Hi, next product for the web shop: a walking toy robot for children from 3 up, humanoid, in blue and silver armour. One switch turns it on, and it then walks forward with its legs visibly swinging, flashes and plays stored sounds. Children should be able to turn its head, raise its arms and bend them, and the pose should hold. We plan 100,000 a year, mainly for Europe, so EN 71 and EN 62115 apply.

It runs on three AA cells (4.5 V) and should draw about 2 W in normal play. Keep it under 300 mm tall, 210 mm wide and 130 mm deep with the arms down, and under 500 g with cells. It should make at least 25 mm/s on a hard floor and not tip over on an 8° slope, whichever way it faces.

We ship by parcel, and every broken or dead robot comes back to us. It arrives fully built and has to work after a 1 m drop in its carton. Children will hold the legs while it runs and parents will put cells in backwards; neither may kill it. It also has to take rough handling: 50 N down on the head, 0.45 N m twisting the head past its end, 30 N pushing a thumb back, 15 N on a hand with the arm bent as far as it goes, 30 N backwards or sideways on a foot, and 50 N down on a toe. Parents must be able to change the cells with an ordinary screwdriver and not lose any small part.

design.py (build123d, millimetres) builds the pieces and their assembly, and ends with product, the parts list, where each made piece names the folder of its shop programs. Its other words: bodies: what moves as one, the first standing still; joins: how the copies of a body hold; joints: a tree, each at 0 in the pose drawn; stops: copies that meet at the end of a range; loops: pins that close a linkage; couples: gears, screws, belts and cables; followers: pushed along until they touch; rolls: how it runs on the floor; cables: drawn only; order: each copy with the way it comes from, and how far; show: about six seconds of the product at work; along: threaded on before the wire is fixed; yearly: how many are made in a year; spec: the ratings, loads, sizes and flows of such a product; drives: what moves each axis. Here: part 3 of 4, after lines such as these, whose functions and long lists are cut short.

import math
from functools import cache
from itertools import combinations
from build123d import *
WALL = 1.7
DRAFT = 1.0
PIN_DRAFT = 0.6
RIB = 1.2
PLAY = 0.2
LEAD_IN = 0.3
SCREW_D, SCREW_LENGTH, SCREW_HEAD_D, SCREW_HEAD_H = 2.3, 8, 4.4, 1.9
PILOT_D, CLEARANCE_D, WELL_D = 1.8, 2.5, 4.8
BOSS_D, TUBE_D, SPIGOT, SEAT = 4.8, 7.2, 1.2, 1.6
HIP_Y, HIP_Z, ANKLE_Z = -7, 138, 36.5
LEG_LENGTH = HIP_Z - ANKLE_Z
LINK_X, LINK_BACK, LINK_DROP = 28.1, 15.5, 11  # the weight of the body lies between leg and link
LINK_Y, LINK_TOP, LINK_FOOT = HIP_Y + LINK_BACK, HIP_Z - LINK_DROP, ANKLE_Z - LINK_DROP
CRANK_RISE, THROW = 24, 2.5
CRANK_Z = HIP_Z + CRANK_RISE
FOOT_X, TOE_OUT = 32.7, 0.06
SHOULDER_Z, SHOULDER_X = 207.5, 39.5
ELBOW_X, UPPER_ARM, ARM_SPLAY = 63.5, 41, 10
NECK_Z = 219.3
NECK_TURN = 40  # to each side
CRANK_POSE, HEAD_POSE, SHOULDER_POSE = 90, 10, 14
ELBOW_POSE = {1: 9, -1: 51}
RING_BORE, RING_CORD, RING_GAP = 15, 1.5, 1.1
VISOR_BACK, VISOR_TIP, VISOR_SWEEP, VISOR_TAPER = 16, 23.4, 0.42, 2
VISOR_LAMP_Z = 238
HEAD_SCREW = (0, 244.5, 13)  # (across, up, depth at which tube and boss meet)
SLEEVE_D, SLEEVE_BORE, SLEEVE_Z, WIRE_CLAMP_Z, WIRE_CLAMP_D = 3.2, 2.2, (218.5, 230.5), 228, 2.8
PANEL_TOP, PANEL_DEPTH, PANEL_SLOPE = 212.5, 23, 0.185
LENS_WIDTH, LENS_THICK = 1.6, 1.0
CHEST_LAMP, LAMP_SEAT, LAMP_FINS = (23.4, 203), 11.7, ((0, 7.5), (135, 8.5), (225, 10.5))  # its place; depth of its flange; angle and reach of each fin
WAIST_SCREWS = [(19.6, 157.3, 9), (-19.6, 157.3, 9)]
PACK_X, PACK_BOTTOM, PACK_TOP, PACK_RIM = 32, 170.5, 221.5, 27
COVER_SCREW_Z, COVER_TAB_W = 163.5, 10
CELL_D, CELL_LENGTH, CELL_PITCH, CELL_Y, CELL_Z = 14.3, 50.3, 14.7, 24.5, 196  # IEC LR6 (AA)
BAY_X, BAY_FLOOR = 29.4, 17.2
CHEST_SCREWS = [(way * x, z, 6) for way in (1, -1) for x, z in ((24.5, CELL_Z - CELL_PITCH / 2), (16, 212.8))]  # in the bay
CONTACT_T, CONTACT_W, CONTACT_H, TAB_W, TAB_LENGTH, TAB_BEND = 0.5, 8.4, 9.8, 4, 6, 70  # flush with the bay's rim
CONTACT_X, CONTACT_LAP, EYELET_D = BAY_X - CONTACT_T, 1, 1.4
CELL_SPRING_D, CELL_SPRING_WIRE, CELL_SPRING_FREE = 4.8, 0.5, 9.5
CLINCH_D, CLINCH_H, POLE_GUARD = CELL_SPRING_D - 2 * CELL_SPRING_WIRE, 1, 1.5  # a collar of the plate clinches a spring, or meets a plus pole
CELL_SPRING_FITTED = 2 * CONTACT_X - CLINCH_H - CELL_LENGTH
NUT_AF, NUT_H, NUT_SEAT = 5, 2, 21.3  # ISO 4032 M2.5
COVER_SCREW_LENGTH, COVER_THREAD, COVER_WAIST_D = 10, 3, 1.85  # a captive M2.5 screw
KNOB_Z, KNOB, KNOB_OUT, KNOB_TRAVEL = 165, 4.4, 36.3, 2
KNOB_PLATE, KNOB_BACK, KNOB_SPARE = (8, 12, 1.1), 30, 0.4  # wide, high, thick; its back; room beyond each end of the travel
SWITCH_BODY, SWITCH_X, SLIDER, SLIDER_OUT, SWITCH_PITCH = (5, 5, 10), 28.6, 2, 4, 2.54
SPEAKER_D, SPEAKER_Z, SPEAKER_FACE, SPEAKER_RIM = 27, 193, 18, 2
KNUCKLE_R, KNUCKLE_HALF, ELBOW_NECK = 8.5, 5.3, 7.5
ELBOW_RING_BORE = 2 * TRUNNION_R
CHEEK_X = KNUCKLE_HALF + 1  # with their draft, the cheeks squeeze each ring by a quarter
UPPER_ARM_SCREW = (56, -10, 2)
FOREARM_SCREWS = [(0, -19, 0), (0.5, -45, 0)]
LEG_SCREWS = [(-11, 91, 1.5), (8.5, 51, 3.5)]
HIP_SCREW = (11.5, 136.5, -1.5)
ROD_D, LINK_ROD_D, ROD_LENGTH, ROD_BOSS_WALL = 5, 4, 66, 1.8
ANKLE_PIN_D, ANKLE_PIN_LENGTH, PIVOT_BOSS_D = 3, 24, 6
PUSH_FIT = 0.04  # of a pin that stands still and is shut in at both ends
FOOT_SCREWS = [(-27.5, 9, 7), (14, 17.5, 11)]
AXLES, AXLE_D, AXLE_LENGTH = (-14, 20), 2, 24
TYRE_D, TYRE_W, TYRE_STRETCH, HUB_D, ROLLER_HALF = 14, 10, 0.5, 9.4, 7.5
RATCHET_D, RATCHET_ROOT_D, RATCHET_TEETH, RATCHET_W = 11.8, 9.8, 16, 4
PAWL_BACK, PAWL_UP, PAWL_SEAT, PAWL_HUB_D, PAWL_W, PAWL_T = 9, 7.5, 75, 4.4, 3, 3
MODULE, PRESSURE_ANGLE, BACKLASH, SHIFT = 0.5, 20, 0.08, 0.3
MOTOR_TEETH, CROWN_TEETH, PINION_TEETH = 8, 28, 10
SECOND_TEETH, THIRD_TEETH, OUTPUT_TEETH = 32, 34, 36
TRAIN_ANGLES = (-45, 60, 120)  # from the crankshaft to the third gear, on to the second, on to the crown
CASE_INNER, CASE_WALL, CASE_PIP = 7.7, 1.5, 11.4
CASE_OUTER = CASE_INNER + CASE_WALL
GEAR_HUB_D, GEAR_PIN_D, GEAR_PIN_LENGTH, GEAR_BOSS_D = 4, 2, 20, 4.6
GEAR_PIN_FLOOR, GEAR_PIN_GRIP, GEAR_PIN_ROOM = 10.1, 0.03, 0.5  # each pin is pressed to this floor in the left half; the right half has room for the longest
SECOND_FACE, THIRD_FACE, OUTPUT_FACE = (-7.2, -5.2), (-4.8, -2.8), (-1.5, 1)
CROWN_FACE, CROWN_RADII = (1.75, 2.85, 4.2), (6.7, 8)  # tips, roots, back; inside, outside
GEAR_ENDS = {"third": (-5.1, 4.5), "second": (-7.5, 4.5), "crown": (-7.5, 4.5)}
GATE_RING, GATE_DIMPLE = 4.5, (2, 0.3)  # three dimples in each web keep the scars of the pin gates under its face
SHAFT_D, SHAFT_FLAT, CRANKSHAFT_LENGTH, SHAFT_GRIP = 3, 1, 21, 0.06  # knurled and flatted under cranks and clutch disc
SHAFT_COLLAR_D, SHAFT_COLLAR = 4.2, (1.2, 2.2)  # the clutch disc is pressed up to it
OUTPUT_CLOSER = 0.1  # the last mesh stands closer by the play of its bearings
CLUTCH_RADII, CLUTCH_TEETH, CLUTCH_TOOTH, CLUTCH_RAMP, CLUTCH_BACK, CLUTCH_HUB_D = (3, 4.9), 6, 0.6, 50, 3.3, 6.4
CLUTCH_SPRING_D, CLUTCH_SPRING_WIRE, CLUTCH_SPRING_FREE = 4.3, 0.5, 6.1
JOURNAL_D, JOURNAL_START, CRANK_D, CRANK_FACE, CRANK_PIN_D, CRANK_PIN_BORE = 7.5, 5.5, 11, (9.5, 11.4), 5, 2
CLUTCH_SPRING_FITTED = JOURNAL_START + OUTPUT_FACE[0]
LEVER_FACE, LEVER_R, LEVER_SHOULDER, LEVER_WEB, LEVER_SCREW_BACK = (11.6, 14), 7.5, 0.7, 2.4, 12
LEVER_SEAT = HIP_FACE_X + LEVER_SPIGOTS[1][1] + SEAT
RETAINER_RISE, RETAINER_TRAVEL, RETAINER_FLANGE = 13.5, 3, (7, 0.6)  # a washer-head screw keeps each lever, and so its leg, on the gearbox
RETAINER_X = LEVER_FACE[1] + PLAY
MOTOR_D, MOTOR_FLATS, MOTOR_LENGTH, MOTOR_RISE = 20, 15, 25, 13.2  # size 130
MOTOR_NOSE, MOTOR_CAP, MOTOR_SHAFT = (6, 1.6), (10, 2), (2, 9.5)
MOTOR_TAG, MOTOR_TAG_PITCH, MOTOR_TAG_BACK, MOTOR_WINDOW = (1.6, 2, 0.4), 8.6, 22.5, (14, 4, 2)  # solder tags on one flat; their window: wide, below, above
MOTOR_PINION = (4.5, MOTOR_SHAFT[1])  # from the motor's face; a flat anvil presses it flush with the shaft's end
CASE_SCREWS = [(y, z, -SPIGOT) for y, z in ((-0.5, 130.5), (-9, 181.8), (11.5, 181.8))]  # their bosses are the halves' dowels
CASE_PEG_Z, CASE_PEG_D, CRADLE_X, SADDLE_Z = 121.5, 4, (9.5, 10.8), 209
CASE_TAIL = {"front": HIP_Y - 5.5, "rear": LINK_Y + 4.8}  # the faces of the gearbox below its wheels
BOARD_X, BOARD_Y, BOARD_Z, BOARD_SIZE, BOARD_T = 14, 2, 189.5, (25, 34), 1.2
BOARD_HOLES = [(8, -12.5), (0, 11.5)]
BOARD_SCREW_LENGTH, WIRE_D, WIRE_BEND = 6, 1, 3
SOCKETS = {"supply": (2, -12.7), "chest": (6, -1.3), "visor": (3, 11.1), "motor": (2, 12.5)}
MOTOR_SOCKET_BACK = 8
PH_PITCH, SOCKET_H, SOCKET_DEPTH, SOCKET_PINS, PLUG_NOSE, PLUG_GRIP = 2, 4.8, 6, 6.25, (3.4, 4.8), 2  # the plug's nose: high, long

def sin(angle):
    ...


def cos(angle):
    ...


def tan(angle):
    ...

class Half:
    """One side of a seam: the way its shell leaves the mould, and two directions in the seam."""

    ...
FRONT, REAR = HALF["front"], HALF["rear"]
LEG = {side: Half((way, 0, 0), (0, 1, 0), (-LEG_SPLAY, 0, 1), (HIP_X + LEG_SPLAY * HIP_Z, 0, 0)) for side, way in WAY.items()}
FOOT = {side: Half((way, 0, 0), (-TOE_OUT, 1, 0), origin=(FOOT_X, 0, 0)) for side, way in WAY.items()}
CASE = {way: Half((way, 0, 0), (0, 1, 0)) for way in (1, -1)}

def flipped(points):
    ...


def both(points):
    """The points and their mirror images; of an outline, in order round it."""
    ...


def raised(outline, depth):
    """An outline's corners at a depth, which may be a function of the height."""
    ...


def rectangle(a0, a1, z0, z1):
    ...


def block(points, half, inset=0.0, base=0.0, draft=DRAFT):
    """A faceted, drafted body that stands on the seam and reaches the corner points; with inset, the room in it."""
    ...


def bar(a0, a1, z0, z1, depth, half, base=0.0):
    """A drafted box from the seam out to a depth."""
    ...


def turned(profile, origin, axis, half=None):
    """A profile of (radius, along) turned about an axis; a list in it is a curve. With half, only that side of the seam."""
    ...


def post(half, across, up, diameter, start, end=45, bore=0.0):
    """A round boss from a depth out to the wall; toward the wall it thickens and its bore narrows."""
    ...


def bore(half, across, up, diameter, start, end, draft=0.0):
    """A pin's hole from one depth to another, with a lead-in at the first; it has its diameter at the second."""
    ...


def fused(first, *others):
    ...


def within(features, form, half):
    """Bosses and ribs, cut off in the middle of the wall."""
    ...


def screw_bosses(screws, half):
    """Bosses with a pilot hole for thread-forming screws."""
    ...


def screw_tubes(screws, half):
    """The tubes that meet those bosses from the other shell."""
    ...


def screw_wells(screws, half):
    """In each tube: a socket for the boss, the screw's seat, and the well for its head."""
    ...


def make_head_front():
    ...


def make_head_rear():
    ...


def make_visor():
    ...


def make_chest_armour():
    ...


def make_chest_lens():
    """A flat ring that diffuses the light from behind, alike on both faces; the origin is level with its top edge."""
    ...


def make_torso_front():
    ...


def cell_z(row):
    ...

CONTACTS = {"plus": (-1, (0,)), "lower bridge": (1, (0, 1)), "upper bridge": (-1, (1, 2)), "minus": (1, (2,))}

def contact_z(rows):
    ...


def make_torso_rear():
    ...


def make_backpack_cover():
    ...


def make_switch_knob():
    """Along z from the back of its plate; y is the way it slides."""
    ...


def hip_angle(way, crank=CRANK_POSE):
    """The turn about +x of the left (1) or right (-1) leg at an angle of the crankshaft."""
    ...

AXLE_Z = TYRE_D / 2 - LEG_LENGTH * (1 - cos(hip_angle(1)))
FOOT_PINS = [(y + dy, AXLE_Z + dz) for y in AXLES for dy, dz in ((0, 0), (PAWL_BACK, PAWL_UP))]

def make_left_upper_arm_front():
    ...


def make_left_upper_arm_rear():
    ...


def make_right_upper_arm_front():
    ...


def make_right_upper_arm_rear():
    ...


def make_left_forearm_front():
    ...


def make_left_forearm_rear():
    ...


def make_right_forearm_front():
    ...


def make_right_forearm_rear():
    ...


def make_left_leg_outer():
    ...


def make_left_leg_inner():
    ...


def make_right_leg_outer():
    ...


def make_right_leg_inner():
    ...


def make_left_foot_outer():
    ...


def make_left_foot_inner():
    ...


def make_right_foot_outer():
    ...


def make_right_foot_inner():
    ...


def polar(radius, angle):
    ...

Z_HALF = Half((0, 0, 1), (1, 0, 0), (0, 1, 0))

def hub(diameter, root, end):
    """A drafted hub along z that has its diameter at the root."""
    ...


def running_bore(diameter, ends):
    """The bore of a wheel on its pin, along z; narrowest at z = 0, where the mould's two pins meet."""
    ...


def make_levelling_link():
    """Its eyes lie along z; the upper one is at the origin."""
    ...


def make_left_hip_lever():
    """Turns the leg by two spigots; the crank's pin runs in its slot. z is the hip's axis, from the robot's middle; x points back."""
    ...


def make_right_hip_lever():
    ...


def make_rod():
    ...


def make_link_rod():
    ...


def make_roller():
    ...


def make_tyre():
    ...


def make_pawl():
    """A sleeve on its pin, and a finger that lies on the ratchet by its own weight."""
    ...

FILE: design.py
# ---------------------------------------------------------------- gearbox
# Wheels lie along z, measured from the robot's middle, with a tooth on +x.
def next_centre(centre, teeth, angle, closer=0.0):
    return tuple(c + d for c, d in zip(centre, polar(MODULE * (teeth + PINION_TEETH) / 2 - closer, angle)))


CRANK_AT = (HIP_Y, CRANK_Z)
THIRD_AT = next_centre(CRANK_AT, OUTPUT_TEETH, TRAIN_ANGLES[0], OUTPUT_CLOSER)
SECOND_AT = next_centre(THIRD_AT, THIRD_TEETH, TRAIN_ANGLES[1])
CROWN_AT = next_centre(SECOND_AT, SECOND_TEETH, TRAIN_ANGLES[2])
GEARS_AT = {"crown": CROWN_AT, "second": SECOND_AT, "third": THIRD_AT}
MOTOR_Y, MOTOR_Z = CROWN_AT[0], CROWN_AT[1] + MOTOR_RISE
MOTOR_BOX = MOTOR_D / 2 + CASE_WALL + 0.15
CASE_TOP = MOTOR_Z + MOTOR_LENGTH + CASE_WALL + 0.15


def involute(teeth, shift, addendum=1.0, less=0.0):
    """The outline of a spur gear, with less taken off all round."""
    pitch = MODULE * teeth / 2
    base, root, tip = pitch * cos(PRESSURE_ANGLE), pitch - MODULE * (1.25 - shift) - less, pitch + MODULE * (addendum + shift) - less
    unrolled = lambda r: math.degrees(math.tan(a := math.acos(min(base / r, 1))) - a)
    thickness = MODULE * (math.pi / 2 + 2 * shift * tan(PRESSURE_ANGLE)) - BACKLASH - 2 * less
    flank = lambda r: math.degrees(thickness / pitch / 2) + unrolled(pitch) - unrolled(r)
    start, edges = max(base, root), []
    radii = (start, 0.6 * start + 0.4 * tip, tip)
    for middle in (360 * k / teeth for k in range(teeth)):
        for way in (-1, 1):
            edges.append(Edge.make_three_point_arc(*(polar(r, middle + way * flank(r)) for r in radii)))
            if start > root:
                edges.append(Edge.make_line(*(polar(r, middle + way * flank(start)) for r in (root, start))))
        edges.append(Edge.make_line(*(polar(tip, middle + way * flank(tip)) for way in (-1, 1))))
        edges.append(Edge.make_line(polar(root, middle + flank(start)), polar(root, middle + 360 / teeth - flank(start))))
    face = Face(Wire.combine(edges)[0])
    return face if face.normal_at().Z > 0 else -face


def toothed(teeth, shift, start, end, draft=0.0):
    addendum, less = 0.9 if shift > 0 else 1, (end - start) * tan(draft)
    root, top = (involute(teeth, shift, addendum, off).moved(Location((0, 0, z))) for off, z in ((0, start), (less, end)))
    return Solid.make_loft([root.outer_wire(), top.outer_wire()], ruled=True) if draft else Solid.extrude(root, (0, 0, end - start))


def gate_dimples(face, way=1):
    diameter, deep = GATE_DIMPLE
    profile = [(0, 0), (diameter / 2 + deep, 0), (diameter / 2, deep), (0, deep)]
    return [turned(profile, (*polar(GATE_RING, angle), face), (0, 0, way)) for angle in (0, 120, 240)]


def make_motor_pinion():
    with BuildPart() as pinion:
        add(toothed(MOTOR_TEETH, 0.4, *MOTOR_PINION))
        add(bore(Z_HALF, 0, 0, MOTOR_SHAFT[0] - 0.05, *MOTOR_PINION), mode=Mode.SUBTRACT)
    return pinion.part


def make_crown_gear():
    (tips, roots, back), (inside, outside), ends = CROWN_FACE, CROWN_RADII, GEAR_ENDS["crown"]
    teeth = Half((0, 0, -1), (1, 0, 0), (0, 1, 0), (0, 0, roots))
    widths = ((inside, 0.2, 0.42), (outside - 0.05, 0.12, 0.58))
    tooth = block([(r, d, way * w) for r, top, foot in widths for d, w in ((roots - tips, top), (0, foot)) for way in (1, -1)], teeth)
    with BuildPart() as gear:
        with Locations((0, 0, roots)):
            Cylinder(outside, back - roots, align=(Align.CENTER, Align.CENTER, Align.MIN))
        with PolarLocations(0, CROWN_TEETH):
            add(tooth)
        add(hub(GEAR_HUB_D, back, ends[1]))
        add(toothed(PINION_TEETH, SHIFT, ends[0], SECOND_FACE[1] + 0.3))
        add(turned([(0, SECOND_FACE[1] + 0.3), (3.1, SECOND_FACE[1] + 0.3), (3.2, roots), (0, roots)], (0, 0, 0), (0, 0, 1)))
        add(running_bore(GEAR_PIN_D + PLAY / 2, ends) + gate_dimples(back, -1), mode=Mode.SUBTRACT)
    return gear.part


def compound_gear(teeth, face, ends, pinion_end, draft=0.0):
    with BuildPart() as gear:
        add(toothed(teeth, -SHIFT, *face))
        add(toothed(PINION_TEETH, SHIFT, face[1], pinion_end, draft))
        add([hub(GEAR_HUB_D, face[0], ends[0]), hub(GEAR_HUB_D, pinion_end, ends[1])])
        add(running_bore(GEAR_PIN_D + PLAY / 2, ends) + gate_dimples(face[0]), mode=Mode.SUBTRACT)
    return gear.part


def make_second_gear():
    return compound_gear(SECOND_TEETH, SECOND_FACE, GEAR_ENDS["second"], THIRD_FACE[1] + 0.3)


def make_third_gear():
    return compound_gear(THIRD_TEETH, THIRD_FACE, GEAR_ENDS["third"], OUTPUT_FACE[1] + 0.3, PIN_DRAFT)


def clutch_tooth(face, way):
    """A ramped tooth; gear and disc have the same ones, in each other's gaps."""
    lean = CLUTCH_TOOTH * tan(CLUTCH_RAMP) / 2
    corners = [(r, d, side * (r * tan(90 / CLUTCH_TEETH) + w - 0.02)) for r in (CLUTCH_RADII[0], CLUTCH_RADII[1] - 0.3) for d, w in ((0, lean), (CLUTCH_TOOTH, -lean)) for side in (1, -1)]
    return block(corners, Half((0, 0, way), (1, 0, 0), (0, 1, 0), (0, 0, face)))


def make_output_gear():
    """Turns and slides on the crankshaft; the spring holds its teeth in those of the clutch disc."""
    with BuildPart() as gear:
        add(toothed(OUTPUT_TEETH, -SHIFT, *OUTPUT_FACE))
        with PolarLocations(0, CLUTCH_TEETH):
            add(clutch_tooth(OUTPUT_FACE[1], 1))
        Cylinder((SHAFT_D + PLAY) / 2, 2 * JOURNAL_START, mode=Mode.SUBTRACT)
        add(gate_dimples(OUTPUT_FACE[0]), mode=Mode.SUBTRACT)
    return gear.part


def keyed_bore(start, end):
    """The press fit on a flatted end of the crankshaft, with its lead-in; the flat faces +y."""
    r, flat = (SHAFT_D - SHAFT_GRIP) / 2, SHAFT_FLAT - SHAFT_GRIP / 2
    key = [(0, flat + LEAD_IN, start - 2), (0, flat + LEAD_IN, start), (0, flat, start + LEAD_IN), (0, flat, end + 1), (0, 3, end + 1), (0, 3, start - 2)]
    return bore(Z_HALF, 0, 0, 2 * r, start, end) - Solid.extrude(Face(Wire.make_polygon(key)), (2 * SHAFT_D, 0, 0)).translate((-SHAFT_D, 0, 0))


def make_clutch_disc():
    """Pressed on the crankshaft up to its collar, with its hub against the left crank."""
    face = OUTPUT_FACE[1] + CLUTCH_TOOTH
    with BuildPart() as disc:
        with BuildSketch(Plane.XY.offset(face)):
            Circle(CLUTCH_RADII[1])
        extrude(amount=CLUTCH_BACK - face)
        add(hub(CLUTCH_HUB_D, CLUTCH_BACK, JOURNAL_START))
        with PolarLocations(0, CLUTCH_TEETH, 180 / CLUTCH_TEETH):
            add(clutch_tooth(face, -1))
        with BuildSketch(Plane.XY.offset(face)):
            Circle(SHAFT_COLLAR_D / 2 + PLAY)
        extrude(amount=SHAFT_COLLAR[1] - face, mode=Mode.SUBTRACT)
        add(keyed_bore(SHAFT_COLLAR[1], JOURNAL_START), mode=Mode.SUBTRACT)
    return disc.part


SHAFT_FLATS = ((-CRANKSHAFT_LENGTH / 2, -JOURNAL_START + PLAY), (SHAFT_COLLAR[1], CRANKSHAFT_LENGTH / 2))


def crankshaft_profile():
    r, end, collar = SHAFT_D / 2, CRANKSHAFT_LENGTH / 2, SHAFT_COLLAR_D / 2
    return [(0, -end), (r - LEAD_IN, -end), (r, LEAD_IN - end), (r, SHAFT_COLLAR[0]), *((collar, z) for z in SHAFT_COLLAR), (r, SHAFT_COLLAR[1]), (r, end - LEAD_IN), (r - LEAD_IN, end), (0, end)]


def make_crankshaft():
    """Its two flats lie in one plane. The knurls stand 0.1 proud and are drawn plain"""
    with BuildPart() as shaft:
        add(revolved(crankshaft_profile()))
        for start, end in SHAFT_FLATS:
            with Locations((0, SHAFT_FLAT, start)):
                Box(SHAFT_D, SHAFT_D, end - start, align=(Align.CENTER, Align.MIN, Align.MIN), mode=Mode.SUBTRACT)
    return shaft.part

def make_crank():
    """Its journal runs in the gearbox's wall. The pin stands toward +x, square to the flat, so that the two cranks fit only half a turn apart."""
    back, front = CRANK_FACE
    with BuildPart() as crank:
        for diameter, start, end, x in ((JOURNAL_D, JOURNAL_START, back, 0), (CRANK_D, back, front, 0), (CRANK_PIN_D, front, LEVER_FACE[1] + 0.4, THROW)):
            with BuildSketch(Plane.XY.offset(start)):
                with Locations((x, 0)):
                    Circle(diameter / 2)
            extrude(amount=end - start)
        ends = crank.edges().group_by(Axis.Z)
        chamfer(ends[0] + ends[-1], LEAD_IN)
        add(keyed_bore(JOURNAL_START, CRANKSHAFT_LENGTH / 2), mode=Mode.SUBTRACT)
        with BuildSketch(Plane.XY.offset(front + PLAY)):
            with Locations((THROW, 0)):
                Circle(CRANK_PIN_BORE / 2)
        extrude(amount=CRANK_PIN_D, mode=Mode.SUBTRACT)
    return crank.part


def drum(half, centre, radius, end, start=0.0):
    return turned([(0, start), (radius, start), (radius - (end - start) * tan(DRAFT), end), (0, end)], half.at(centre[0], 0, centre[1]), half.pull)


def lobe_radius(teeth):
    """The outside of the gearbox round a wheel."""
    return MODULE * teeth / 2 + 1 + CASE_WALL


@cache
def case_form(way, inset=0.0):
    half, motor = CASE[way], MOTOR_BOX
    wheels = ((CRANK_AT, OUTPUT_TEETH), (THIRD_AT, THIRD_TEETH), (SECOND_AT, SECOND_TEETH), (CROWN_AT, CROWN_TEETH + 3))
    lobes = [drum(half, at, lobe_radius(teeth) - inset, CASE_OUTER - inset) for at, teeth in wheels]
    front, rear = CASE_TAIL.values()
    tail = [(front, CRANK_Z), (front, HIP_Z - 2), (-4, CASE_PEG_Z - 2.7), (4, CASE_PEG_Z - 2.7), (rear, LINK_TOP - 2.8), (rear, CRANK_Z)]
    neck = rectangle(MOTOR_Y - motor, MOTOR_Y + motor, CRANK_Z, MOTOR_Z - 0.15)
    cradle = rectangle(MOTOR_Y - motor, MOTOR_Y + motor, MOTOR_Z - CASE_WALL - 0.15, CASE_TOP)
    return fused(*lobes, *(block(raised(o, CASE_OUTER) + raised(o, 0), half, inset) for o in (tail, neck, cradle)))


def motor_seats(way):
    ends = ((MOTOR_NOSE[0], MOTOR_Z - 3), (MOTOR_CAP[0], MOTOR_Z + MOTOR_LENGTH - 1))
    return [turned([(0, z - 0.2), (d / 2 + 0.05, z), (d / 2 + 0.05, z + 4), (0, z + 4.2)], (0, MOTOR_Y, 0), (0, 0, 1), CASE[way]) for d, z in ends]


def motor_window():
    """The left half is open round the motor's tags, for their solder, leads and plug."""
    (wide, below, above), z = MOTOR_WINDOW, MOTOR_Z + MOTOR_TAG_BACK
    return bar(MOTOR_Y - wide / 2, MOTOR_Y + wide / 2, z - below, z + above, CASE_OUTER + 0.5, CASE[1])


def gearbox_half(way):
    half, rods, retainer = CASE[way], ((HIP_Y, HIP_Z, ROD_D), (LINK_Y, LINK_TOP, LINK_ROD_D)), (HIP_Y, HIP_Z + RETAINER_RISE)
    gear_seats = [(at, abs(GEAR_ENDS[name][way > 0]) + PLAY) for name, at in GEARS_AT.items()]
    with BuildPart() as case:
        add(case_form(way))
        add([drum(half, at, GEAR_BOSS_D / 2, CASE_PIP, CASE_INNER) for at, _ in gear_seats])
        add([drum(half, (0, CASE_PEG_Z), CASE_PEG_D / 2, CRADLE_X[1] + PLAY, CASE_INNER), drum(half, retainer, BOSS_D / 2, RETAINER_X, CASE_INNER)])
        add([drum(half, (y, z), TUBE_D / 2 + PLAY, CASE_OUTER) for y, z, _ in CASE_SCREWS])
        add([bar(SECOND_AT[0], NUT_SEAT - NUT_H - 0.5, COVER_SCREW_Z + up * 1.7, COVER_SCREW_Z + up * (1.7 + RIB), NUT_AF / 2, half) for up in (1, -1)])  # they back the cover's nut
        add(case_form(way, CASE_WALL), mode=Mode.SUBTRACT)
        add(within(screw_bosses(CASE_SCREWS, half) if way > 0 else screw_tubes(CASE_SCREWS, half), case_form(way, CASE_WALL / 2), half))
        add(motor_seats(way), mode=Mode.SUBTRACT)
        add([post(half, y, z, d + 2 * ROD_BOSS_WALL, CASE_INNER - 3.5, CASE_INNER + 0.5) for y, z, d in rods])
        add([post(half, *at, GEAR_BOSS_D, face, CASE_INNER + 0.5) for at, face in gear_seats if face < CASE_INNER - PLAY])
        if way > 0:
            add(motor_window(), mode=Mode.SUBTRACT)
            add([bore(half, y, z, PILOT_D - 0.06, m, CASE_INNER, PIN_DRAFT) for y, z, m in CASE_SCREWS], mode=Mode.SUBTRACT)
            add([bore(half, *at, GEAR_PIN_D - GEAR_PIN_GRIP, face, GEAR_PIN_FLOOR) for at, face in gear_seats], mode=Mode.SUBTRACT)
            for y, z in BOARD_HOLES:
                add(drum(half, (BOARD_Y + y, BOARD_Z + z), BOSS_D / 2, BOARD_X, CASE_INNER + 0.5))
                add(bore(half, BOARD_Y + y, BOARD_Z + z, PILOT_D, BOARD_X, CASE_INNER + 0.9, PIN_DRAFT), mode=Mode.SUBTRACT)
        else:
            add(screw_wells(CASE_SCREWS, half), mode=Mode.SUBTRACT)
            add([bore(half, *at, GEAR_PIN_D + PUSH_FIT, face, GEAR_PIN_LENGTH + GEAR_PIN_ROOM - GEAR_PIN_FLOOR, PIN_DRAFT) for at, face in gear_seats], mode=Mode.SUBTRACT)
        add(bore(half, *retainer, PILOT_D - 0.06, RETAINER_X, CASE_INNER - 0.5, PIN_DRAFT), mode=Mode.SUBTRACT)
        add([bore(half, y, z, d + PUSH_FIT, start, CASE_OUTER - CASE_WALL / 2, PIN_DRAFT) for y, z, d in rods for start in (CASE_OUTER, CASE_INNER - 3.5)], mode=Mode.SUBTRACT)
        add(bore(half, *CRANK_AT, JOURNAL_D + PLAY, CASE_OUTER, 2), mode=Mode.SUBTRACT)
    return case.part


def make_gearbox_left():
    return gearbox_half(1)


def make_gearbox_right():
    return gearbox_half(-1)


# ---------------------------------------------------------------- springs, contacts and board
def coil(diameter, wire, length):
    """The room that a coil spring takes as fitted."""
    with BuildPart() as spring:
        with BuildSketch():
            Circle(diameter / 2)
            Circle(diameter / 2 - wire, mode=Mode.SUBTRACT)
        extrude(amount=length)
    return spring.part


def make_clutch_spring():
    return coil(CLUTCH_SPRING_D, CLUTCH_SPRING_WIRE, CLUTCH_SPRING_FITTED)


def make_cell_spring():
    return coil(CELL_SPRING_D, CELL_SPRING_WIRE, CELL_SPRING_FITTED)


TAB_AXIS = Axis((0, -WALL, -CONTACT_T), (1, 0, 0))
TAB_ALLOWANCE = math.radians(TAB_BEND) * 1.5 * CONTACT_T
TAB_AT = Location(TAB_AXIS.position, (TAB_BEND, 0, 0)) * Location((0, WALL + TAB_ALLOWANCE, CONTACT_T))


def contact_outline(width):
    """Corners (x, y, radius) of a plate that stands on the bay's floor, with a tab that goes through it."""
    half = [(TAB_W / 2, -TAB_LENGTH, 1), (TAB_W / 2, 0, 0.25), (width / 2, 0, 0.25), (width / 2, CONTACT_H, 1)]
    return half + flipped(half)[::-1]


def contact_collars(width):
    """One on the axis of each cell that the plate serves."""
    return [(x, CELL_Y - BAY_FLOOR) for x in sorted({way * (width - CONTACT_W) / 2 + 0.0 for way in (1, -1)})]


def contact_blank(width, eyelet):
    corners = contact_outline(width)
    with BuildPart() as plate:
        with BuildSketch() as flat:
            Polygon(*[c[:2] for c in corners], align=None)
            for x, y, radius in corners:
                fillet(flat.vertices().sort_by_distance((x, y, 0))[0], radius)
            if eyelet:
                with Locations((0, TAB_W / 2 - TAB_LENGTH)):
                    Circle(EYELET_D / 2, mode=Mode.SUBTRACT)
        extrude(amount=CONTACT_T)
        with Locations(*contact_collars(width)):
            for diameter, mode in ((CLINCH_D, Mode.ADD), (CLINCH_D - CONTACT_T, Mode.SUBTRACT)):
                Cylinder(diameter / 2, CONTACT_T + CLINCH_H, align=(Align.CENTER, Align.CENTER, Align.MIN), mode=mode)
    return plate.part


def contact(width, eyelet):
    """The contact as fitted, with its tab bent over under the floor."""
    blank = contact_blank(width, eyelet)
    with BuildPart() as plate:
        add(blank.split(Plane.XZ.offset(WALL), Keep.BOTTOM))
        revolve(plate.faces().sort_by(Axis.Y)[0], TAB_AXIS, TAB_BEND)
        add(TAB_AT * blank.split(Plane.XZ.offset(WALL + TAB_ALLOWANCE), Keep.TOP))
    return plate.part


def make_end_contact():
    return contact(CONTACT_W, True)


def make_bridge_contact():
    return contact(CONTACT_W + CELL_PITCH, False)


def make_board():
    with BuildPart() as board:
        with BuildSketch():
            Rectangle(*BOARD_SIZE)
            with Locations(*BOARD_HOLES):
                Circle(1.35, mode=Mode.SUBTRACT)
        extrude(amount=BOARD_T)
    return board.part


# ---------------------------------------------------------------- bought parts
def revolved(profile):
    with BuildPart() as part:
        with BuildSketch(Plane.XZ):
            Polygon(*profile, align=None)
        revolve(axis=Axis.Z)
    return part.part


def pan_screw(diameter, length, head_d, head_h, point, tip_r):
    with BuildPart() as screw:
        add(revolved([(0, -length), (tip_r, -length), (diameter / 2, point - length), (diameter / 2, 0), (head_d / 2, 0), (head_d / 2, 0.55 * head_h), (0.32 * head_d, head_h), (0, head_h)]))
        with Locations((0, 0, head_h)):
            Box(0.55 * head_d, 0.5, head_h, mode=Mode.SUBTRACT)
            Box(0.5, 0.55 * head_d, head_h, mode=Mode.SUBTRACT)
    return screw.part


def make_screw():
    return pan_screw(SCREW_D, SCREW_LENGTH, SCREW_HEAD_D, SCREW_HEAD_H, 0.8 * SCREW_D, 0.25)


def make_board_screw():
    return pan_screw(SCREW_D, BOARD_SCREW_LENGTH, SCREW_HEAD_D, SCREW_HEAD_H, 0.8 * SCREW_D, 0.25)


def make_retainer_screw():
    diameter, thick = RETAINER_FLANGE
    with BuildPart() as screw:
        add(make_board_screw())
        Cylinder(diameter / 2, thick, align=(Align.CENTER, Align.CENTER, Align.MIN))
    return screw.part


def make_cover_screw():
    """M2.5 with the head of ISO 7045, waisted between head and thread."""
    with BuildPart() as screw:
        add(pan_screw(2.5, COVER_SCREW_LENGTH, 5, 2.1, 0.3, 0.95))
        with BuildSketch():
            Circle(2)
            Circle(COVER_WAIST_D / 2, mode=Mode.SUBTRACT)
        extrude(amount=COVER_THREAD - COVER_SCREW_LENGTH, mode=Mode.SUBTRACT)
    return screw.part


def make_cover_nut():
    with BuildPart() as nut:
        with BuildSketch():
            RegularPolygon(NUT_AF / 2, 6, major_radius=False)
            Circle(1.25, mode=Mode.SUBTRACT)
        extrude(amount=NUT_H)
    return nut.part


def dowel(diameter, length):
    r, c = diameter / 2, diameter / 10
    return revolved([(0, 0), (r - c, 0), (r, c), (r, length - c), (r - c, length), (0, length)])


def make_gear_pin():
    return dowel(GEAR_PIN_D, GEAR_PIN_LENGTH)


def make_axle():
    return dowel(AXLE_D, AXLE_LENGTH)


def make_ankle_pin():
    return dowel(ANKLE_PIN_D, ANKLE_PIN_LENGTH)


def o_ring(ring_bore):
    with BuildPart() as ring:
        Torus((ring_bore + RING_CORD) / 2, RING_CORD / 2)
    return ring.part


def make_friction_ring():
    return o_ring(RING_BORE)


def make_elbow_ring():
    return o_ring(ELBOW_RING_BORE)


def make_sleeve():
    (bottom, top), outer, inner = SLEEVE_Z, SLEEVE_D / 2, SLEEVE_BORE / 2
    return revolved([(inner, bottom), (outer, bottom), (outer, top), (inner, top)])


def make_motor():
    with BuildPart() as motor:
        with BuildSketch():
            Circle(MOTOR_D / 2)
            Rectangle(MOTOR_D, MOTOR_FLATS, mode=Mode.INTERSECT)
        extrude(amount=-MOTOR_LENGTH)
        for (diameter, length), start, way in ((MOTOR_NOSE, 0, 1), (MOTOR_CAP, -MOTOR_LENGTH, -1)):
            with BuildSketch(Plane.XY.offset(start)):
                Circle(diameter / 2)
            extrude(amount=way * length)
        with Locations(*[(way * MOTOR_TAG_PITCH / 2, MOTOR_FLATS / 2, -MOTOR_TAG_BACK) for way in (1, -1)]):
            Box(*MOTOR_TAG, align=(Align.CENTER, Align.MIN, Align.CENTER))
        with Locations((0, 0, MOTOR_NOSE[1])):
            Cylinder(MOTOR_SHAFT[0] / 2 + 0.03, MOTOR_LENGTH, align=(Align.CENTER, Align.CENTER, Align.MAX), mode=Mode.SUBTRACT)
    return motor.part


def make_motor_shaft():
    r, end = MOTOR_SHAFT[0] / 2, MOTOR_NOSE[1] - MOTOR_LENGTH + 0.1
    return revolved([(0, end), (r, end), (r, MOTOR_SHAFT[1]), (0, MOTOR_SHAFT[1])])


def make_cell():
    r = CELL_D / 2
    return revolved([(0, 0), (r - 0.4, 0), (r, 0.5), (r, 48.6), (r - 0.4, 49.1), (2.55, 49.1), (2.55, CELL_LENGTH), (0, CELL_LENGTH)])


def make_lamp():
    with BuildPart() as lamp:
        add(turned([(0, 0), (1.9, 0), (1.9, 1), (1.5, 1), [(1.5, 3.66), (1.06, 4.72), (0, 5.16)]], (0, 0, 0), (0, 0, 1)))
        with GridLocations(2.5, 1, 2, 1):
            Box(0.5, 0.5, 4, align=(Align.CENTER, Align.CENTER, Align.MAX))
    return lamp.part


def make_speaker():
    r = SPEAKER_D / 2
    return revolved([(0, 1.2), (r - 2, 0), (r, 0), (r, SPEAKER_RIM), (r - 3, SPEAKER_RIM + 0.8), (7, SPEAKER_RIM + 0.8), (7, 4.6), (0, 4.6)])


def make_switch():
    """Its face is z = 0; the slider moves along y."""
    thick, wide, long = SWITCH_BODY
    with BuildPart() as switch:
        Box(wide, long, thick, align=(Align.CENTER, Align.CENTER, Align.MAX))
        Box(SLIDER + 0.1, SLIDER + KNOB_TRAVEL, 2, align=(Align.CENTER, Align.CENTER, Align.MAX), mode=Mode.SUBTRACT)
        with Locations(*[(0, y, -thick) for y in (-SWITCH_PITCH, 0, SWITCH_PITCH)]):
            Box(0.8, 0.4, 2.5, align=(Align.CENTER, Align.CENTER, Align.MAX))
    return switch.part


def make_switch_slider():
    with BuildPart() as slider:
        with BuildSketch(Plane.XY.offset(-1.95)):
            Rectangle(SLIDER, SLIDER)
        extrude(amount=SLIDER_OUT + 1.95)
    return slider.part


def plug_nose(ways, tight=0.0):
    """The section that a JST PH plug and its socket share, with the key on +y."""
    with BuildSketch() as section:
        Rectangle(ways * PH_PITCH + 0.7 + tight, PLUG_NOSE[0] + tight)
        Rectangle(ways * PH_PITCH - 2.4, SOCKET_H / 2, align=(Align.CENTER, Align.MIN))
    return section.sketch


def socket(name):
    """Its mouth is z = 0; the pins are left out"""
    ways = SOCKETS[name][0]
    with BuildPart() as header:
        Box(ways * PH_PITCH + 1.9, SOCKET_H, SOCKET_DEPTH, align=(Align.CENTER, Align.CENTER, Align.MAX))
        extrude(plug_nose(ways), amount=PLUG_NOSE[1], dir=(0, 0, -1), mode=Mode.SUBTRACT)
    return header.part


def plug(name):
    ways = SOCKETS[name][0]
    with BuildPart() as housing:
        Box(ways * PH_PITCH + 1.8, SOCKET_H - 0.3, PLUG_GRIP, align=(Align.CENTER, Align.CENTER, Align.MIN))
        extrude(plug_nose(ways, 0.04), amount=PLUG_NOSE[1], dir=(0, 0, -1))  # the grip of its contacts and friction lock
    return housing.part


def make_supply_socket():
    return socket("supply")


def make_motor_socket():
    return socket("motor")


def make_visor_socket():
    return socket("visor")


def make_chest_socket():
    return socket("chest")


def make_power_plug():
    return plug("supply")


def make_visor_plug():
    return plug("visor")


def make_chest_plug():
    return plug("chest")


# ---------------------------------------------------------------- places
SIDES = {1: "left", -1: "right"}


def along_x(x, y, z, turn=0.0, way=1):
    """z along the robot's x (way -1: the other way), y up; turn is about +x."""
    return Location((x, y, z), (turn, 0, 0)) * Location(Plane((0, 0, 0), (0, way, 0), (way, 0, 0)))


def about_x(y, z, angle):
    return Location((0, y, z), (angle, 0, 0)) * Location((0, -y, -z))


def point(place, *at):
    return list((place * Location(at)).position)


def direction(place, *way):
    return [b - a for a, b in zip(point(place, 0, 0, 0), point(place, *way))]


def seats(screws, half, place=Location(), way=1):
    """Where the screws lie in the tubes of a shell; way -1 for its mirror image."""
    flip = lambda v: (way * v.X, v.Y, v.Z)
    return [place * Location(Plane(flip(half.at(a, SEAT - m, z)), z_dir=flip(half.pull))) for a, z, m in screws]


def meshed(turn, teeth, other, angle):
    """The turn of a gear with other teeth that lies at an angle from one so turned."""
    return angle + 180 + 180 / other - (turn - angle) * teeth / other


HEAD_AT = Location((0, 0, 0), (0, 0, HEAD_POSE))
ARM_AT = Location((0, 0, SHOULDER_Z), (SHOULDER_POSE, 0, 0))
ELBOW_AT = {s: ARM_AT * Location((s * ELBOW_X, 0, -UPPER_ARM), (0, -s * ARM_SPLAY, 0)) for s in SIDES}
FOREARM_AT = {s: ELBOW_AT[s] * Location((0, 0, 0), (-ELBOW_POSE[s], 0, 0)) for s in SIDES}
LEG_AT = {s: about_x(HIP_Y, HIP_Z, hip_angle(s)) for s in SIDES}
FOOT_AT = {s: Location((0, LEG_LENGTH * sin(hip_angle(s)), LEG_LENGTH * (1 - cos(hip_angle(s))))) for s in SIDES}
HIP_SWING = math.degrees(math.asin(THROW / CRANK_RISE))
CRANK_TURN = 90 - CRANK_POSE
THIRD_TURN = meshed(CRANK_TURN, OUTPUT_TEETH, PINION_TEETH, TRAIN_ANGLES[0])
SECOND_TURN = meshed(THIRD_TURN, THIRD_TEETH, PINION_TEETH, TRAIN_ANGLES[1])
CROWN_TURN = meshed(SECOND_TURN, SECOND_TEETH, PINION_TEETH, TRAIN_ANGLES[2])
MOTOR_AT = Location(Plane((0, MOTOR_Y, MOTOR_Z), (0, 1, 0), (0, 0, -1)))
PINION_TURN = 90 + 180 / MOTOR_TEETH + (CROWN_TURN - 90) * CROWN_TEETH / MOTOR_TEETH
BOARD_AT = along_x(BOARD_X, BOARD_Y, BOARD_Z)
SOCKET_AT = {name: BOARD_AT * Location(Plane((-BOARD_SIZE[0] / 2, up, BOARD_T + SOCKET_H / 2), (0, -1, 0), (-1, 0, 0))) for name, (_, up) in SOCKETS.items()}
SOCKET_AT["motor"] = BOARD_AT * Location((MOTOR_SOCKET_BACK, SOCKETS["motor"][1], BOARD_T + SOCKET_DEPTH))
SWITCH_AT = along_x(-SWITCH_X, 0, KNOB_Z + KNOB_TRAVEL / 2, way=-1)
SPEAKER_AT = Location(REAR.plane(0, -SPEAKER_FACE, SPEAKER_Z))
LAMP_AT = [Location(Plane((x, y, z), (1, 0, 0), FRONT.pull)) for x, y, z in [(0, 6.5 - VISOR_BACK, VISOR_LAMP_Z), *((x, 1 - LAMP_SEAT, z) for x, z in both([CHEST_LAMP]))]]
LAMP_AT[0] = HEAD_AT * LAMP_AT[0]
CONTACT_AT = {name: Location(Plane((way * BAY_X, BAY_FLOOR, contact_z(rows)), (0, 0, way), (-way, 0, 0))) for name, (way, rows) in CONTACTS.items()}
CELL_WAYS = (-1, 1, -1)  # the end of the bay at which each cell has its plus pole
ROLLERS = [(s, y) for s in SIDES for y in AXLES]


def lens_place(way):
    normal = Vector(0, -1, PANEL_SLOPE).normalized()
    return Location(Plane(Vector(0, -PANEL_DEPTH - 0.02, PANEL_TOP) + normal * LENS_THICK / 2, (way, 0, 0), normal * way))


# every thread-forming screw of the shells: the joint that it closes, the body that carries it, and its place
SCREWS = [("torso", "frame", p) for p in seats(WAIST_SCREWS + CHEST_SCREWS, REAR)]
SCREWS += [("gearbox", "frame", p) for p in seats(CASE_SCREWS, CASE[-1])] + [("head", "head", p) for p in seats([HEAD_SCREW], REAR, HEAD_AT)]
for s, side in SIDES.items():
    SCREWS += [(f"{side} upper arm",) * 2 + (p,) for p in seats([UPPER_ARM_SCREW], REAR, ARM_AT, s)]
    SCREWS += [(f"{side} forearm",) * 2 + (p,) for p in seats(FOREARM_SCREWS, REAR, FOREARM_AT[s], s)]
    SCREWS += [(f"{side} lever", f"{side} leg", LEG_AT[s] * along_x(s * LEVER_SEAT, HIP_Y + LEVER_SCREW_BACK, HIP_Z, way=s))]
    SCREWS += [(f"{side} hip", f"{side} leg", p) for p in seats([HIP_SCREW], LEG["outer"], LEG_AT[s], s)]
    SCREWS += [(f"{side} leg",) * 2 + (p,) for p in seats(LEG_SCREWS, LEG["inner"], LEG_AT[s], s)]
    SCREWS += [(f"{side} foot",) * 2 + (p,) for p in seats(FOOT_SCREWS, FOOT["inner"], FOOT_AT[s], s)]

if __name__ == "__main__":
    retainer, power_plug = make_retainer_screw(), make_power_plug()
    screw, board_screw, axle, gear_pin, ankle_pin = make_screw(), make_board_screw(), make_axle(), make_gear_pin(), make_ankle_pin()
    lens, link, crank = make_chest_lens(), make_levelling_link(), make_crank()
    roller, tyre, pawl, ring, elbow_ring = make_roller(), make_tyre(), make_pawl(), make_friction_ring(), make_elbow_ring()
    cell, cell_spring, end_contact, bridge, lamp = make_cell(), make_cell_spring(), make_end_contact(), make_bridge_contact(), make_lamp()
    assembly = Compound(children=[
        Location() * make_torso_rear(),  # Torso rear-1
        Location() * make_torso_front(),  # Torso front-1
        Location() * make_chest_armour(),  # Chest armour-1
        *[lens_place(s) * lens for s in SIDES],  # Chest lens
        Location() * make_backpack_cover(),  # Backpack cover-1
        Location(REAR.plane(0, PACK_RIM + WALL - 0.05, COVER_SCREW_Z)) * make_cover_screw(),  # Cover screw-1
        Location(Plane((0, NUT_SEAT, COVER_SCREW_Z), (1, 0, 0), (0, -1, 0))) * make_cover_nut(),  # Cover nut-1
        HEAD_AT * make_head_front(),  # Head front-1
        HEAD_AT * make_head_rear(),  # Head rear-1
        HEAD_AT * make_visor(),  # Visor-1
        HEAD_AT * make_sleeve(),  # Sleeve-1
        Location((0, 0, NECK_Z + RING_GAP / 2 + 0.05)) * ring,  # Friction ring-1
        *[along_x(s * (SHOULDER_X + RING_GAP / 2), 0, SHOULDER_Z) * ring for s in SIDES],  # Friction ring
        ARM_AT * make_left_upper_arm_front(),  # Left upper arm front-1
        ARM_AT * make_left_upper_arm_rear(),  # Left upper arm rear-1
        ARM_AT * make_right_upper_arm_front(),  # Right upper arm front-1
        ARM_AT * make_right_upper_arm_rear(),  # Right upper arm rear-1
        *[ELBOW_AT[s] * along_x(way * (KNUCKLE_HALF + CHEEK_X + 0.1) / 2, 0, 0) * elbow_ring for s in SIDES for way in (1, -1)],  # Elbow ring
        FOREARM_AT[1] * make_left_forearm_front(),  # Left forearm front-1
        FOREARM_AT[1] * make_left_forearm_rear(),  # Left forearm rear-1
        FOREARM_AT[-1] * make_right_forearm_front(),  # Right forearm front-1
        FOREARM_AT[-1] * make_right_forearm_rear(),  # Right forearm rear-1
        LEG_AT[1] * make_left_leg_outer(),  # Left leg outer-1
        LEG_AT[1] * make_left_leg_inner(),  # Left leg inner-1
        LEG_AT[-1] * make_right_leg_outer(),  # Right leg outer-1
        LEG_AT[-1] * make_right_leg_inner(),  # Right leg inner-1
        along_x(0, HIP_Y, HIP_Z, hip_angle(1)) * make_left_hip_lever(),  # Left hip lever-1
        along_x(0, HIP_Y, HIP_Z, hip_angle(-1), -1) * make_right_hip_lever(),  # Right hip lever-1
        *[along_x(s * LINK_X, LINK_Y, LINK_TOP, hip_angle(s)) * link for s in SIDES],  # Levelling link
        along_x(0, HIP_Y, HIP_Z) * make_rod(),  # Rod-1
        along_x(0, LINK_Y, LINK_TOP) * make_link_rod(),  # Link rod-1
        *[along_x(s * RETAINER_X, HIP_Y, HIP_Z + RETAINER_RISE, way=s) * retainer for s in SIDES],  # Retainer screw
        FOOT_AT[1] * make_left_foot_outer(),  # Left foot outer-1
        FOOT_AT[1] * make_left_foot_inner(),  # Left foot inner-1
        FOOT_AT[-1] * make_right_foot_outer(),  # Right foot outer-1
        FOOT_AT[-1] * make_right_foot_inner(),  # Right foot inner-1
        *[FOOT_AT[s] * along_x(s * LEG["outer"].at(0, 0, ANKLE_Z).X - ANKLE_PIN_LENGTH / 2, HIP_Y, ANKLE_Z) * ankle_pin for s in SIDES],  # Ankle pin
        *[FOOT_AT[s] * along_x(s * FOOT_X - ANKLE_PIN_LENGTH / 2, LINK_Y, LINK_FOOT) * ankle_pin for s in SIDES],  # Link pin
        *[FOOT_AT[s] * along_x(s * FOOT_X - AXLE_LENGTH / 2, y, z) * axle for s in SIDES for y, z in FOOT_PINS],  # Axle
        *[FOOT_AT[s] * along_x(s * FOOT_X, y, AXLE_Z) * roller for s, y in ROLLERS],  # Roller
        *[FOOT_AT[s] * along_x(s * FOOT_X + ROLLER_HALF - RATCHET_W - TYRE_W / 2, y, AXLE_Z) * tyre for s, y in ROLLERS],  # Tyre
        *[FOOT_AT[s] * along_x(s * FOOT_X, y + PAWL_BACK, AXLE_Z + PAWL_UP) * pawl for s, y in ROLLERS],  # Pawl
        Location() * make_gearbox_left(),  # Gearbox left-1
        Location() * make_gearbox_right(),  # Gearbox right-1
        MOTOR_AT * make_motor(),  # Motor-1
        MOTOR_AT * make_motor_shaft(),  # Motor shaft-1
        MOTOR_AT * Location((0, 0, 0), (0, 0, PINION_TURN)) * make_motor_pinion(),  # Motor pinion-1
        along_x(0, *CROWN_AT, CROWN_TURN) * make_crown_gear(),  # Crown gear-1
        along_x(0, *SECOND_AT, SECOND_TURN) * make_second_gear(),  # Second gear-1
        along_x(0, *THIRD_AT, THIRD_TURN) * make_third_gear(),  # Third gear-1
        *[along_x(GEAR_PIN_FLOOR - GEAR_PIN_LENGTH, *at) * gear_pin for at in GEARS_AT.values()],  # Gear pin
        along_x(0, *CRANK_AT, CRANK_TURN) * make_output_gear(),  # Output gear-1
        along_x(0, *CRANK_AT, CRANK_TURN) * make_clutch_disc(),  # Clutch disc-1
        along_x(-JOURNAL_START, *CRANK_AT) * make_clutch_spring(),  # Clutch spring-1
        along_x(0, *CRANK_AT, CRANK_TURN) * make_crankshaft(),  # Crankshaft-1
        *[along_x(0, *CRANK_AT, CRANK_TURN, s) * crank for s in SIDES],  # Crank
        BOARD_AT * make_board(),  # Board-1
        *[BOARD_AT * Location((*at, BOARD_T)) * board_screw for at in BOARD_HOLES],  # Board screw
        SOCKET_AT["supply"] * make_supply_socket(),  # Supply socket-1
        SOCKET_AT["motor"] * make_motor_socket(),  # Motor socket-1
        SOCKET_AT["visor"] * make_visor_socket(),  # Visor socket-1
        SOCKET_AT["chest"] * make_chest_socket(),  # Chest socket-1
        *[SOCKET_AT[name] * power_plug for name in ("supply", "motor")],  # Power plug
        SOCKET_AT["visor"] * make_visor_plug(),  # Visor plug-1
        SOCKET_AT["chest"] * make_chest_plug(),  # Chest plug-1
        SPEAKER_AT * make_speaker(),  # Speaker-1
        *[place * lamp for place in LAMP_AT],  # Lamp
        SWITCH_AT * make_switch(),  # Switch-1
        along_x(-SWITCH_X, 0, KNOB_Z, way=-1) * make_switch_slider(),  # Switch slider-1
        along_x(-KNOB_BACK, 0, KNOB_Z, way=-1) * make_switch_knob(),  # Switch knob-1
        *[CONTACT_AT[name] * end_contact for name in ("plus", "minus")],  # End contact
        *[CONTACT_AT[name] * bridge for name in ("lower bridge", "upper bridge")],  # Bridge contact
        *[along_x(-way * CONTACT_X, CELL_Y, cell_z(row), way=way) * cell_spring for row, way in enumerate(CELL_WAYS)],  # Cell spring
        *[along_x(way * (CONTACT_X - CLINCH_H - CELL_LENGTH), CELL_Y, cell_z(row), way=way) * cell for row, way in enumerate(CELL_WAYS)],  # Cell
        *[place * screw for _, _, place in SCREWS],  # Screw
    ])


# ---------------------------------------------------------------- product
BLUE, SILVER, RED_LENS = "#1c44c4 plastic", "#c4c2c8 paint", "#c81432 plastic"
X_AXIS, STEP = [1, 0, 0], 2 * LEG_LENGTH * THROW / CRANK_RISE


def made(name, material, finish, **more):
    return {name: {"folder": name.lower().replace(" ", "_"), "material": material, "finish": finish, **more}}


def copies(name, *numbers):
    return [f"{name}-{n}" for n in numbers]


def screws_of(joint=None, body=None):
    return [f"Screw-{n}" for n, (j, b, _) in enumerate(SCREWS, 1) if joint == j or body == b]


def put(names, way=None, travel=30, **more):
    return {"put": [names] if isinstance(names, str) else names, **({"from": list(way), "travel": travel} if way else {}), **more}


def hinge(name, on, moves, at, axis=X_AXIS, **more):
    return {"name": name, "type": "hinge", "on": on, "moves": moves, "at": list(at), "axis": list(axis), **more}


pieces = {}
for name in ("Torso rear", "Torso front", "Backpack cover", "Head rear"):
    pieces |= made(name, "ABS", BLUE)
for side in ("Left", "Right"):
    for name in ("upper arm rear", "forearm front", "forearm rear", "leg outer", "leg inner"):
        pieces |= made(f"{side} {name}", "ABS", BLUE)
    for name in ("upper arm front", "foot outer", "foot inner"):
        pieces |= made(f"{side} {name}", "ABS", SILVER)
for name, material, finish in [
    ("Chest armour", "ABS", SILVER), ("Head front", "ABS", SILVER), ("Switch knob", "ABS", "#dc1e28 plastic"),
    ("Visor", "PS", RED_LENS), ("Chest lens", "PS", "#701828 plastic"), ("Tyre", "TPE", "black rubber"),  # the visor is clear and the lenses are opal, both tinted red
    *((name, "ABS", "white plastic") for name in ("Gearbox left", "Gearbox right", "Levelling link")),
    *((name, "acetal (POM)", "white plastic") for name in ("Motor pinion", "Second gear", "Output gear", "Left hip lever", "Right hip lever", "Roller")),
    *((name, "PA6", "#e8e0c8 plastic") for name in ("Crown gear", "Third gear", "Clutch disc", "Crank", "Pawl")),
    *((name, "stainless spring steel 301", "stainless steel") for name in ("Rod", "Link rod")), ("Crankshaft", "bolt steel 23MnB4", "nickel"),
    ("Clutch spring", "spring steel", "nickel"), ("Cell spring", "spring steel", "nickel"),
    ("Board", "FR4", "green"),
]:
    pieces |= made(name, material, finish)
for name in ("End contact", "Bridge contact"):
    pieces |= made(name, "brass C260", "nickel", set=True)
MOTOR, SWITCH = "brushed DC motor, size 130, 4.5 V 1.5 W, knurled shaft", "subminiature slide switch 1P2T, 28 V 3 A"

pieces |= {
    "Screw": {"bought": f"TAPPING {SCREW_D}x{SCREW_LENGTH}"},
    "Board screw": {"bought": f"TAPPING {SCREW_D}x{BOARD_SCREW_LENGTH}"},
    "Retainer screw": {"bought": f"washer-head screw for plastics {SCREW_D} x {BOARD_SCREW_LENGTH}, cross recess", "material": "steel", "finish": "zinc steel", "grams": 0.5,
                       "threads": [{"male": True, "d": SCREW_D, "pitch": -1, "from": [0, 0, 0], "to": [0, 0, -BOARD_SCREW_LENGTH]}]},
    "Cover screw": {"bought": f"captive pan-head screw M2.5 x {COVER_SCREW_LENGTH}, cross recess", "material": "steel", "finish": "zinc steel", "grams": 0.5,
                    "threads": [{"male": True, "d": 2.5, "pitch": 0.45, "from": [0, 0, COVER_THREAD - COVER_SCREW_LENGTH], "to": [0, 0, -COVER_SCREW_LENGTH]}]},
    "Cover nut": {"bought": "ISO4032 M2.5"},
    "Gear pin": {"bought": f"ISO2338 {GEAR_PIN_D}x{GEAR_PIN_LENGTH}"},
    "Axle": {"bought": f"ISO2338 {AXLE_D}x{AXLE_LENGTH}"},
    "Ankle pin": {"bought": f"ISO2338 {ANKLE_PIN_D}x{ANKLE_PIN_LENGTH}"},
    "Link pin": {"bought": f"ISO2338 {ANKLE_PIN_D}x{ANKLE_PIN_LENGTH}"},
    "Friction ring": {"bought": f"ORING {RING_BORE}x{RING_CORD}"},
    "Elbow ring": {"bought": f"ORING {ELBOW_RING_BORE}x{RING_CORD}"},
    "Sleeve": {"bought": f"silicone cable sleeve {SLEEVE_BORE} x {SLEEVE_D}", "material": "silicone", "finish": "black rubber", "grams": 0.06},
    "Cell": {"bought": "CELL AA"},
    "Lamp": {"bought": "LED 3", "finish": "red plastic"},  # diffused, 120 degrees
    "Motor": {"bought": MOTOR, "material": "steel", "finish": "zinc steel", "grams": 16},
    "Motor shaft": {"bought": MOTOR, "material": "steel", "finish": "steel", "grams": 1},
    "Speaker": {"bought": "loudspeaker 27 mm, 8 ohm 0.25 W", "material": "steel", "finish": "black plastic", "grams": 5},
    "Switch": {"bought": SWITCH, "material": "steel", "finish": "zinc steel", "grams": 0.9},
    "Switch slider": {"bought": SWITCH, "material": "PA6", "finish": "black plastic", "grams": 0.1},
}
PLUGS = {"supply": "Power plug-1", "motor": "Power plug-2", "visor": "Visor plug-1", "chest": "Chest plug-1"}
for name, (ways, _) in SOCKETS.items():
    nylon = {"material": "PA6", "finish": "white plastic", "grams": round(0.08 * ways, 2)}
    pieces[f"{name.title()} socket"] = {"bought": f"socket JST {'B' if name == 'motor' else 'S'}{ways}B-PH-K, 2 A", **nylon}
    pieces[PLUGS[name].rpartition("-")[0]] = {"bought": f"plug JST PHR-{ways}, 2 A", **nylon}

bodies = {
    "frame": ["Torso rear-1"],
    "head": ["Head front-1", "Head rear-1", "Visor-1", "Lamp-1", "Sleeve-1", "Friction ring-1", *screws_of(body="head")],
    "knob": ["Switch knob-1", "Switch slider-1"],
    "crank": ["Crankshaft-1", "Crank-1", "Crank-2", "Output gear-1", "Clutch disc-1", "Clutch spring-1"],
    "third gear": ["Third gear-1"], "second gear": ["Second gear-1"], "crown gear": ["Crown gear-1"],
    "rotor": ["Motor shaft-1", "Motor pinion-1"],
}
joints = [
    hinge("crank", "frame", "crank", (0, *CRANK_AT)),
    *(hinge(name, "frame", name, (0, *at)) for name, at in (("third gear", THIRD_AT), ("second gear", SECOND_AT), ("crown gear", CROWN_AT))),
    hinge("rotor", "frame", "rotor", (0, MOTOR_Y, MOTOR_Z), (0, 0, -1)),
    hinge("neck", "frame", "head", (0, 0, NECK_Z), (0, 0, 1), range=[-NECK_TURN - HEAD_POSE, NECK_TURN - HEAD_POSE], holds_by=["Friction ring-1", "Torso rear-1"]),
    {"name": "switch", "type": "slide", "on": "frame", "moves": "knob", "at": [-SWITCH_X, 0, KNOB_Z], "axis": [0, 0, 1], "range": [0, KNOB_TRAVEL], "holds_by": ["Switch-1", "Switch slider-1"]},
]
stops = [{"joint": "neck", "at": way * NECK_TURN - HEAD_POSE, "between": ["Head front-1", "Torso rear-1"]} for way in (-1, 1)]
stops += [{"joint": "switch", "at": at, "between": ["Switch slider-1", "Switch-1"]} for at in (0, KNOB_TRAVEL)]
joins = [
    ["Visor-1", "Head front-1", "glue"], ["Lamp-1", "Visor-1", "glue"], ["Speaker-1", "Chest armour-1", "glue"],
    ["Motor pinion-1", "Motor shaft-1", "press"], ["Sleeve-1", "Head front-1", "clamp"],
    *([name, "Chest armour-1", "glue"] for name in copies("Chest lens", 1, 2) + copies("Lamp", 2, 3)),
    *([name, "Crankshaft-1", "press"] for name in ("Crank-1", "Crank-2", "Clutch disc-1")),
    *([name, "Torso rear-1", "stake"] for name in copies("End contact", 1, 2) + copies("Bridge contact", 1, 2)),  # their tabs are bent over
    *([f"Cell spring-{n}", name, "crimp"] for n, name in enumerate(("Bridge contact-1", "Bridge contact-2", "End contact-2"), 1)),
    *([name, "Gearbox left-1", "press"] for name in copies("Gear pin", 1, 2, 3)),
    *([f"{name.title()} socket-1", "Board-1", "solder"] for name in SOCKETS),
    *([PLUGS[name], f"{name.title()} socket-1", "press"] for name in SOCKETS),
]
loops, followers, wheels, limb_steps = [], [], [], []
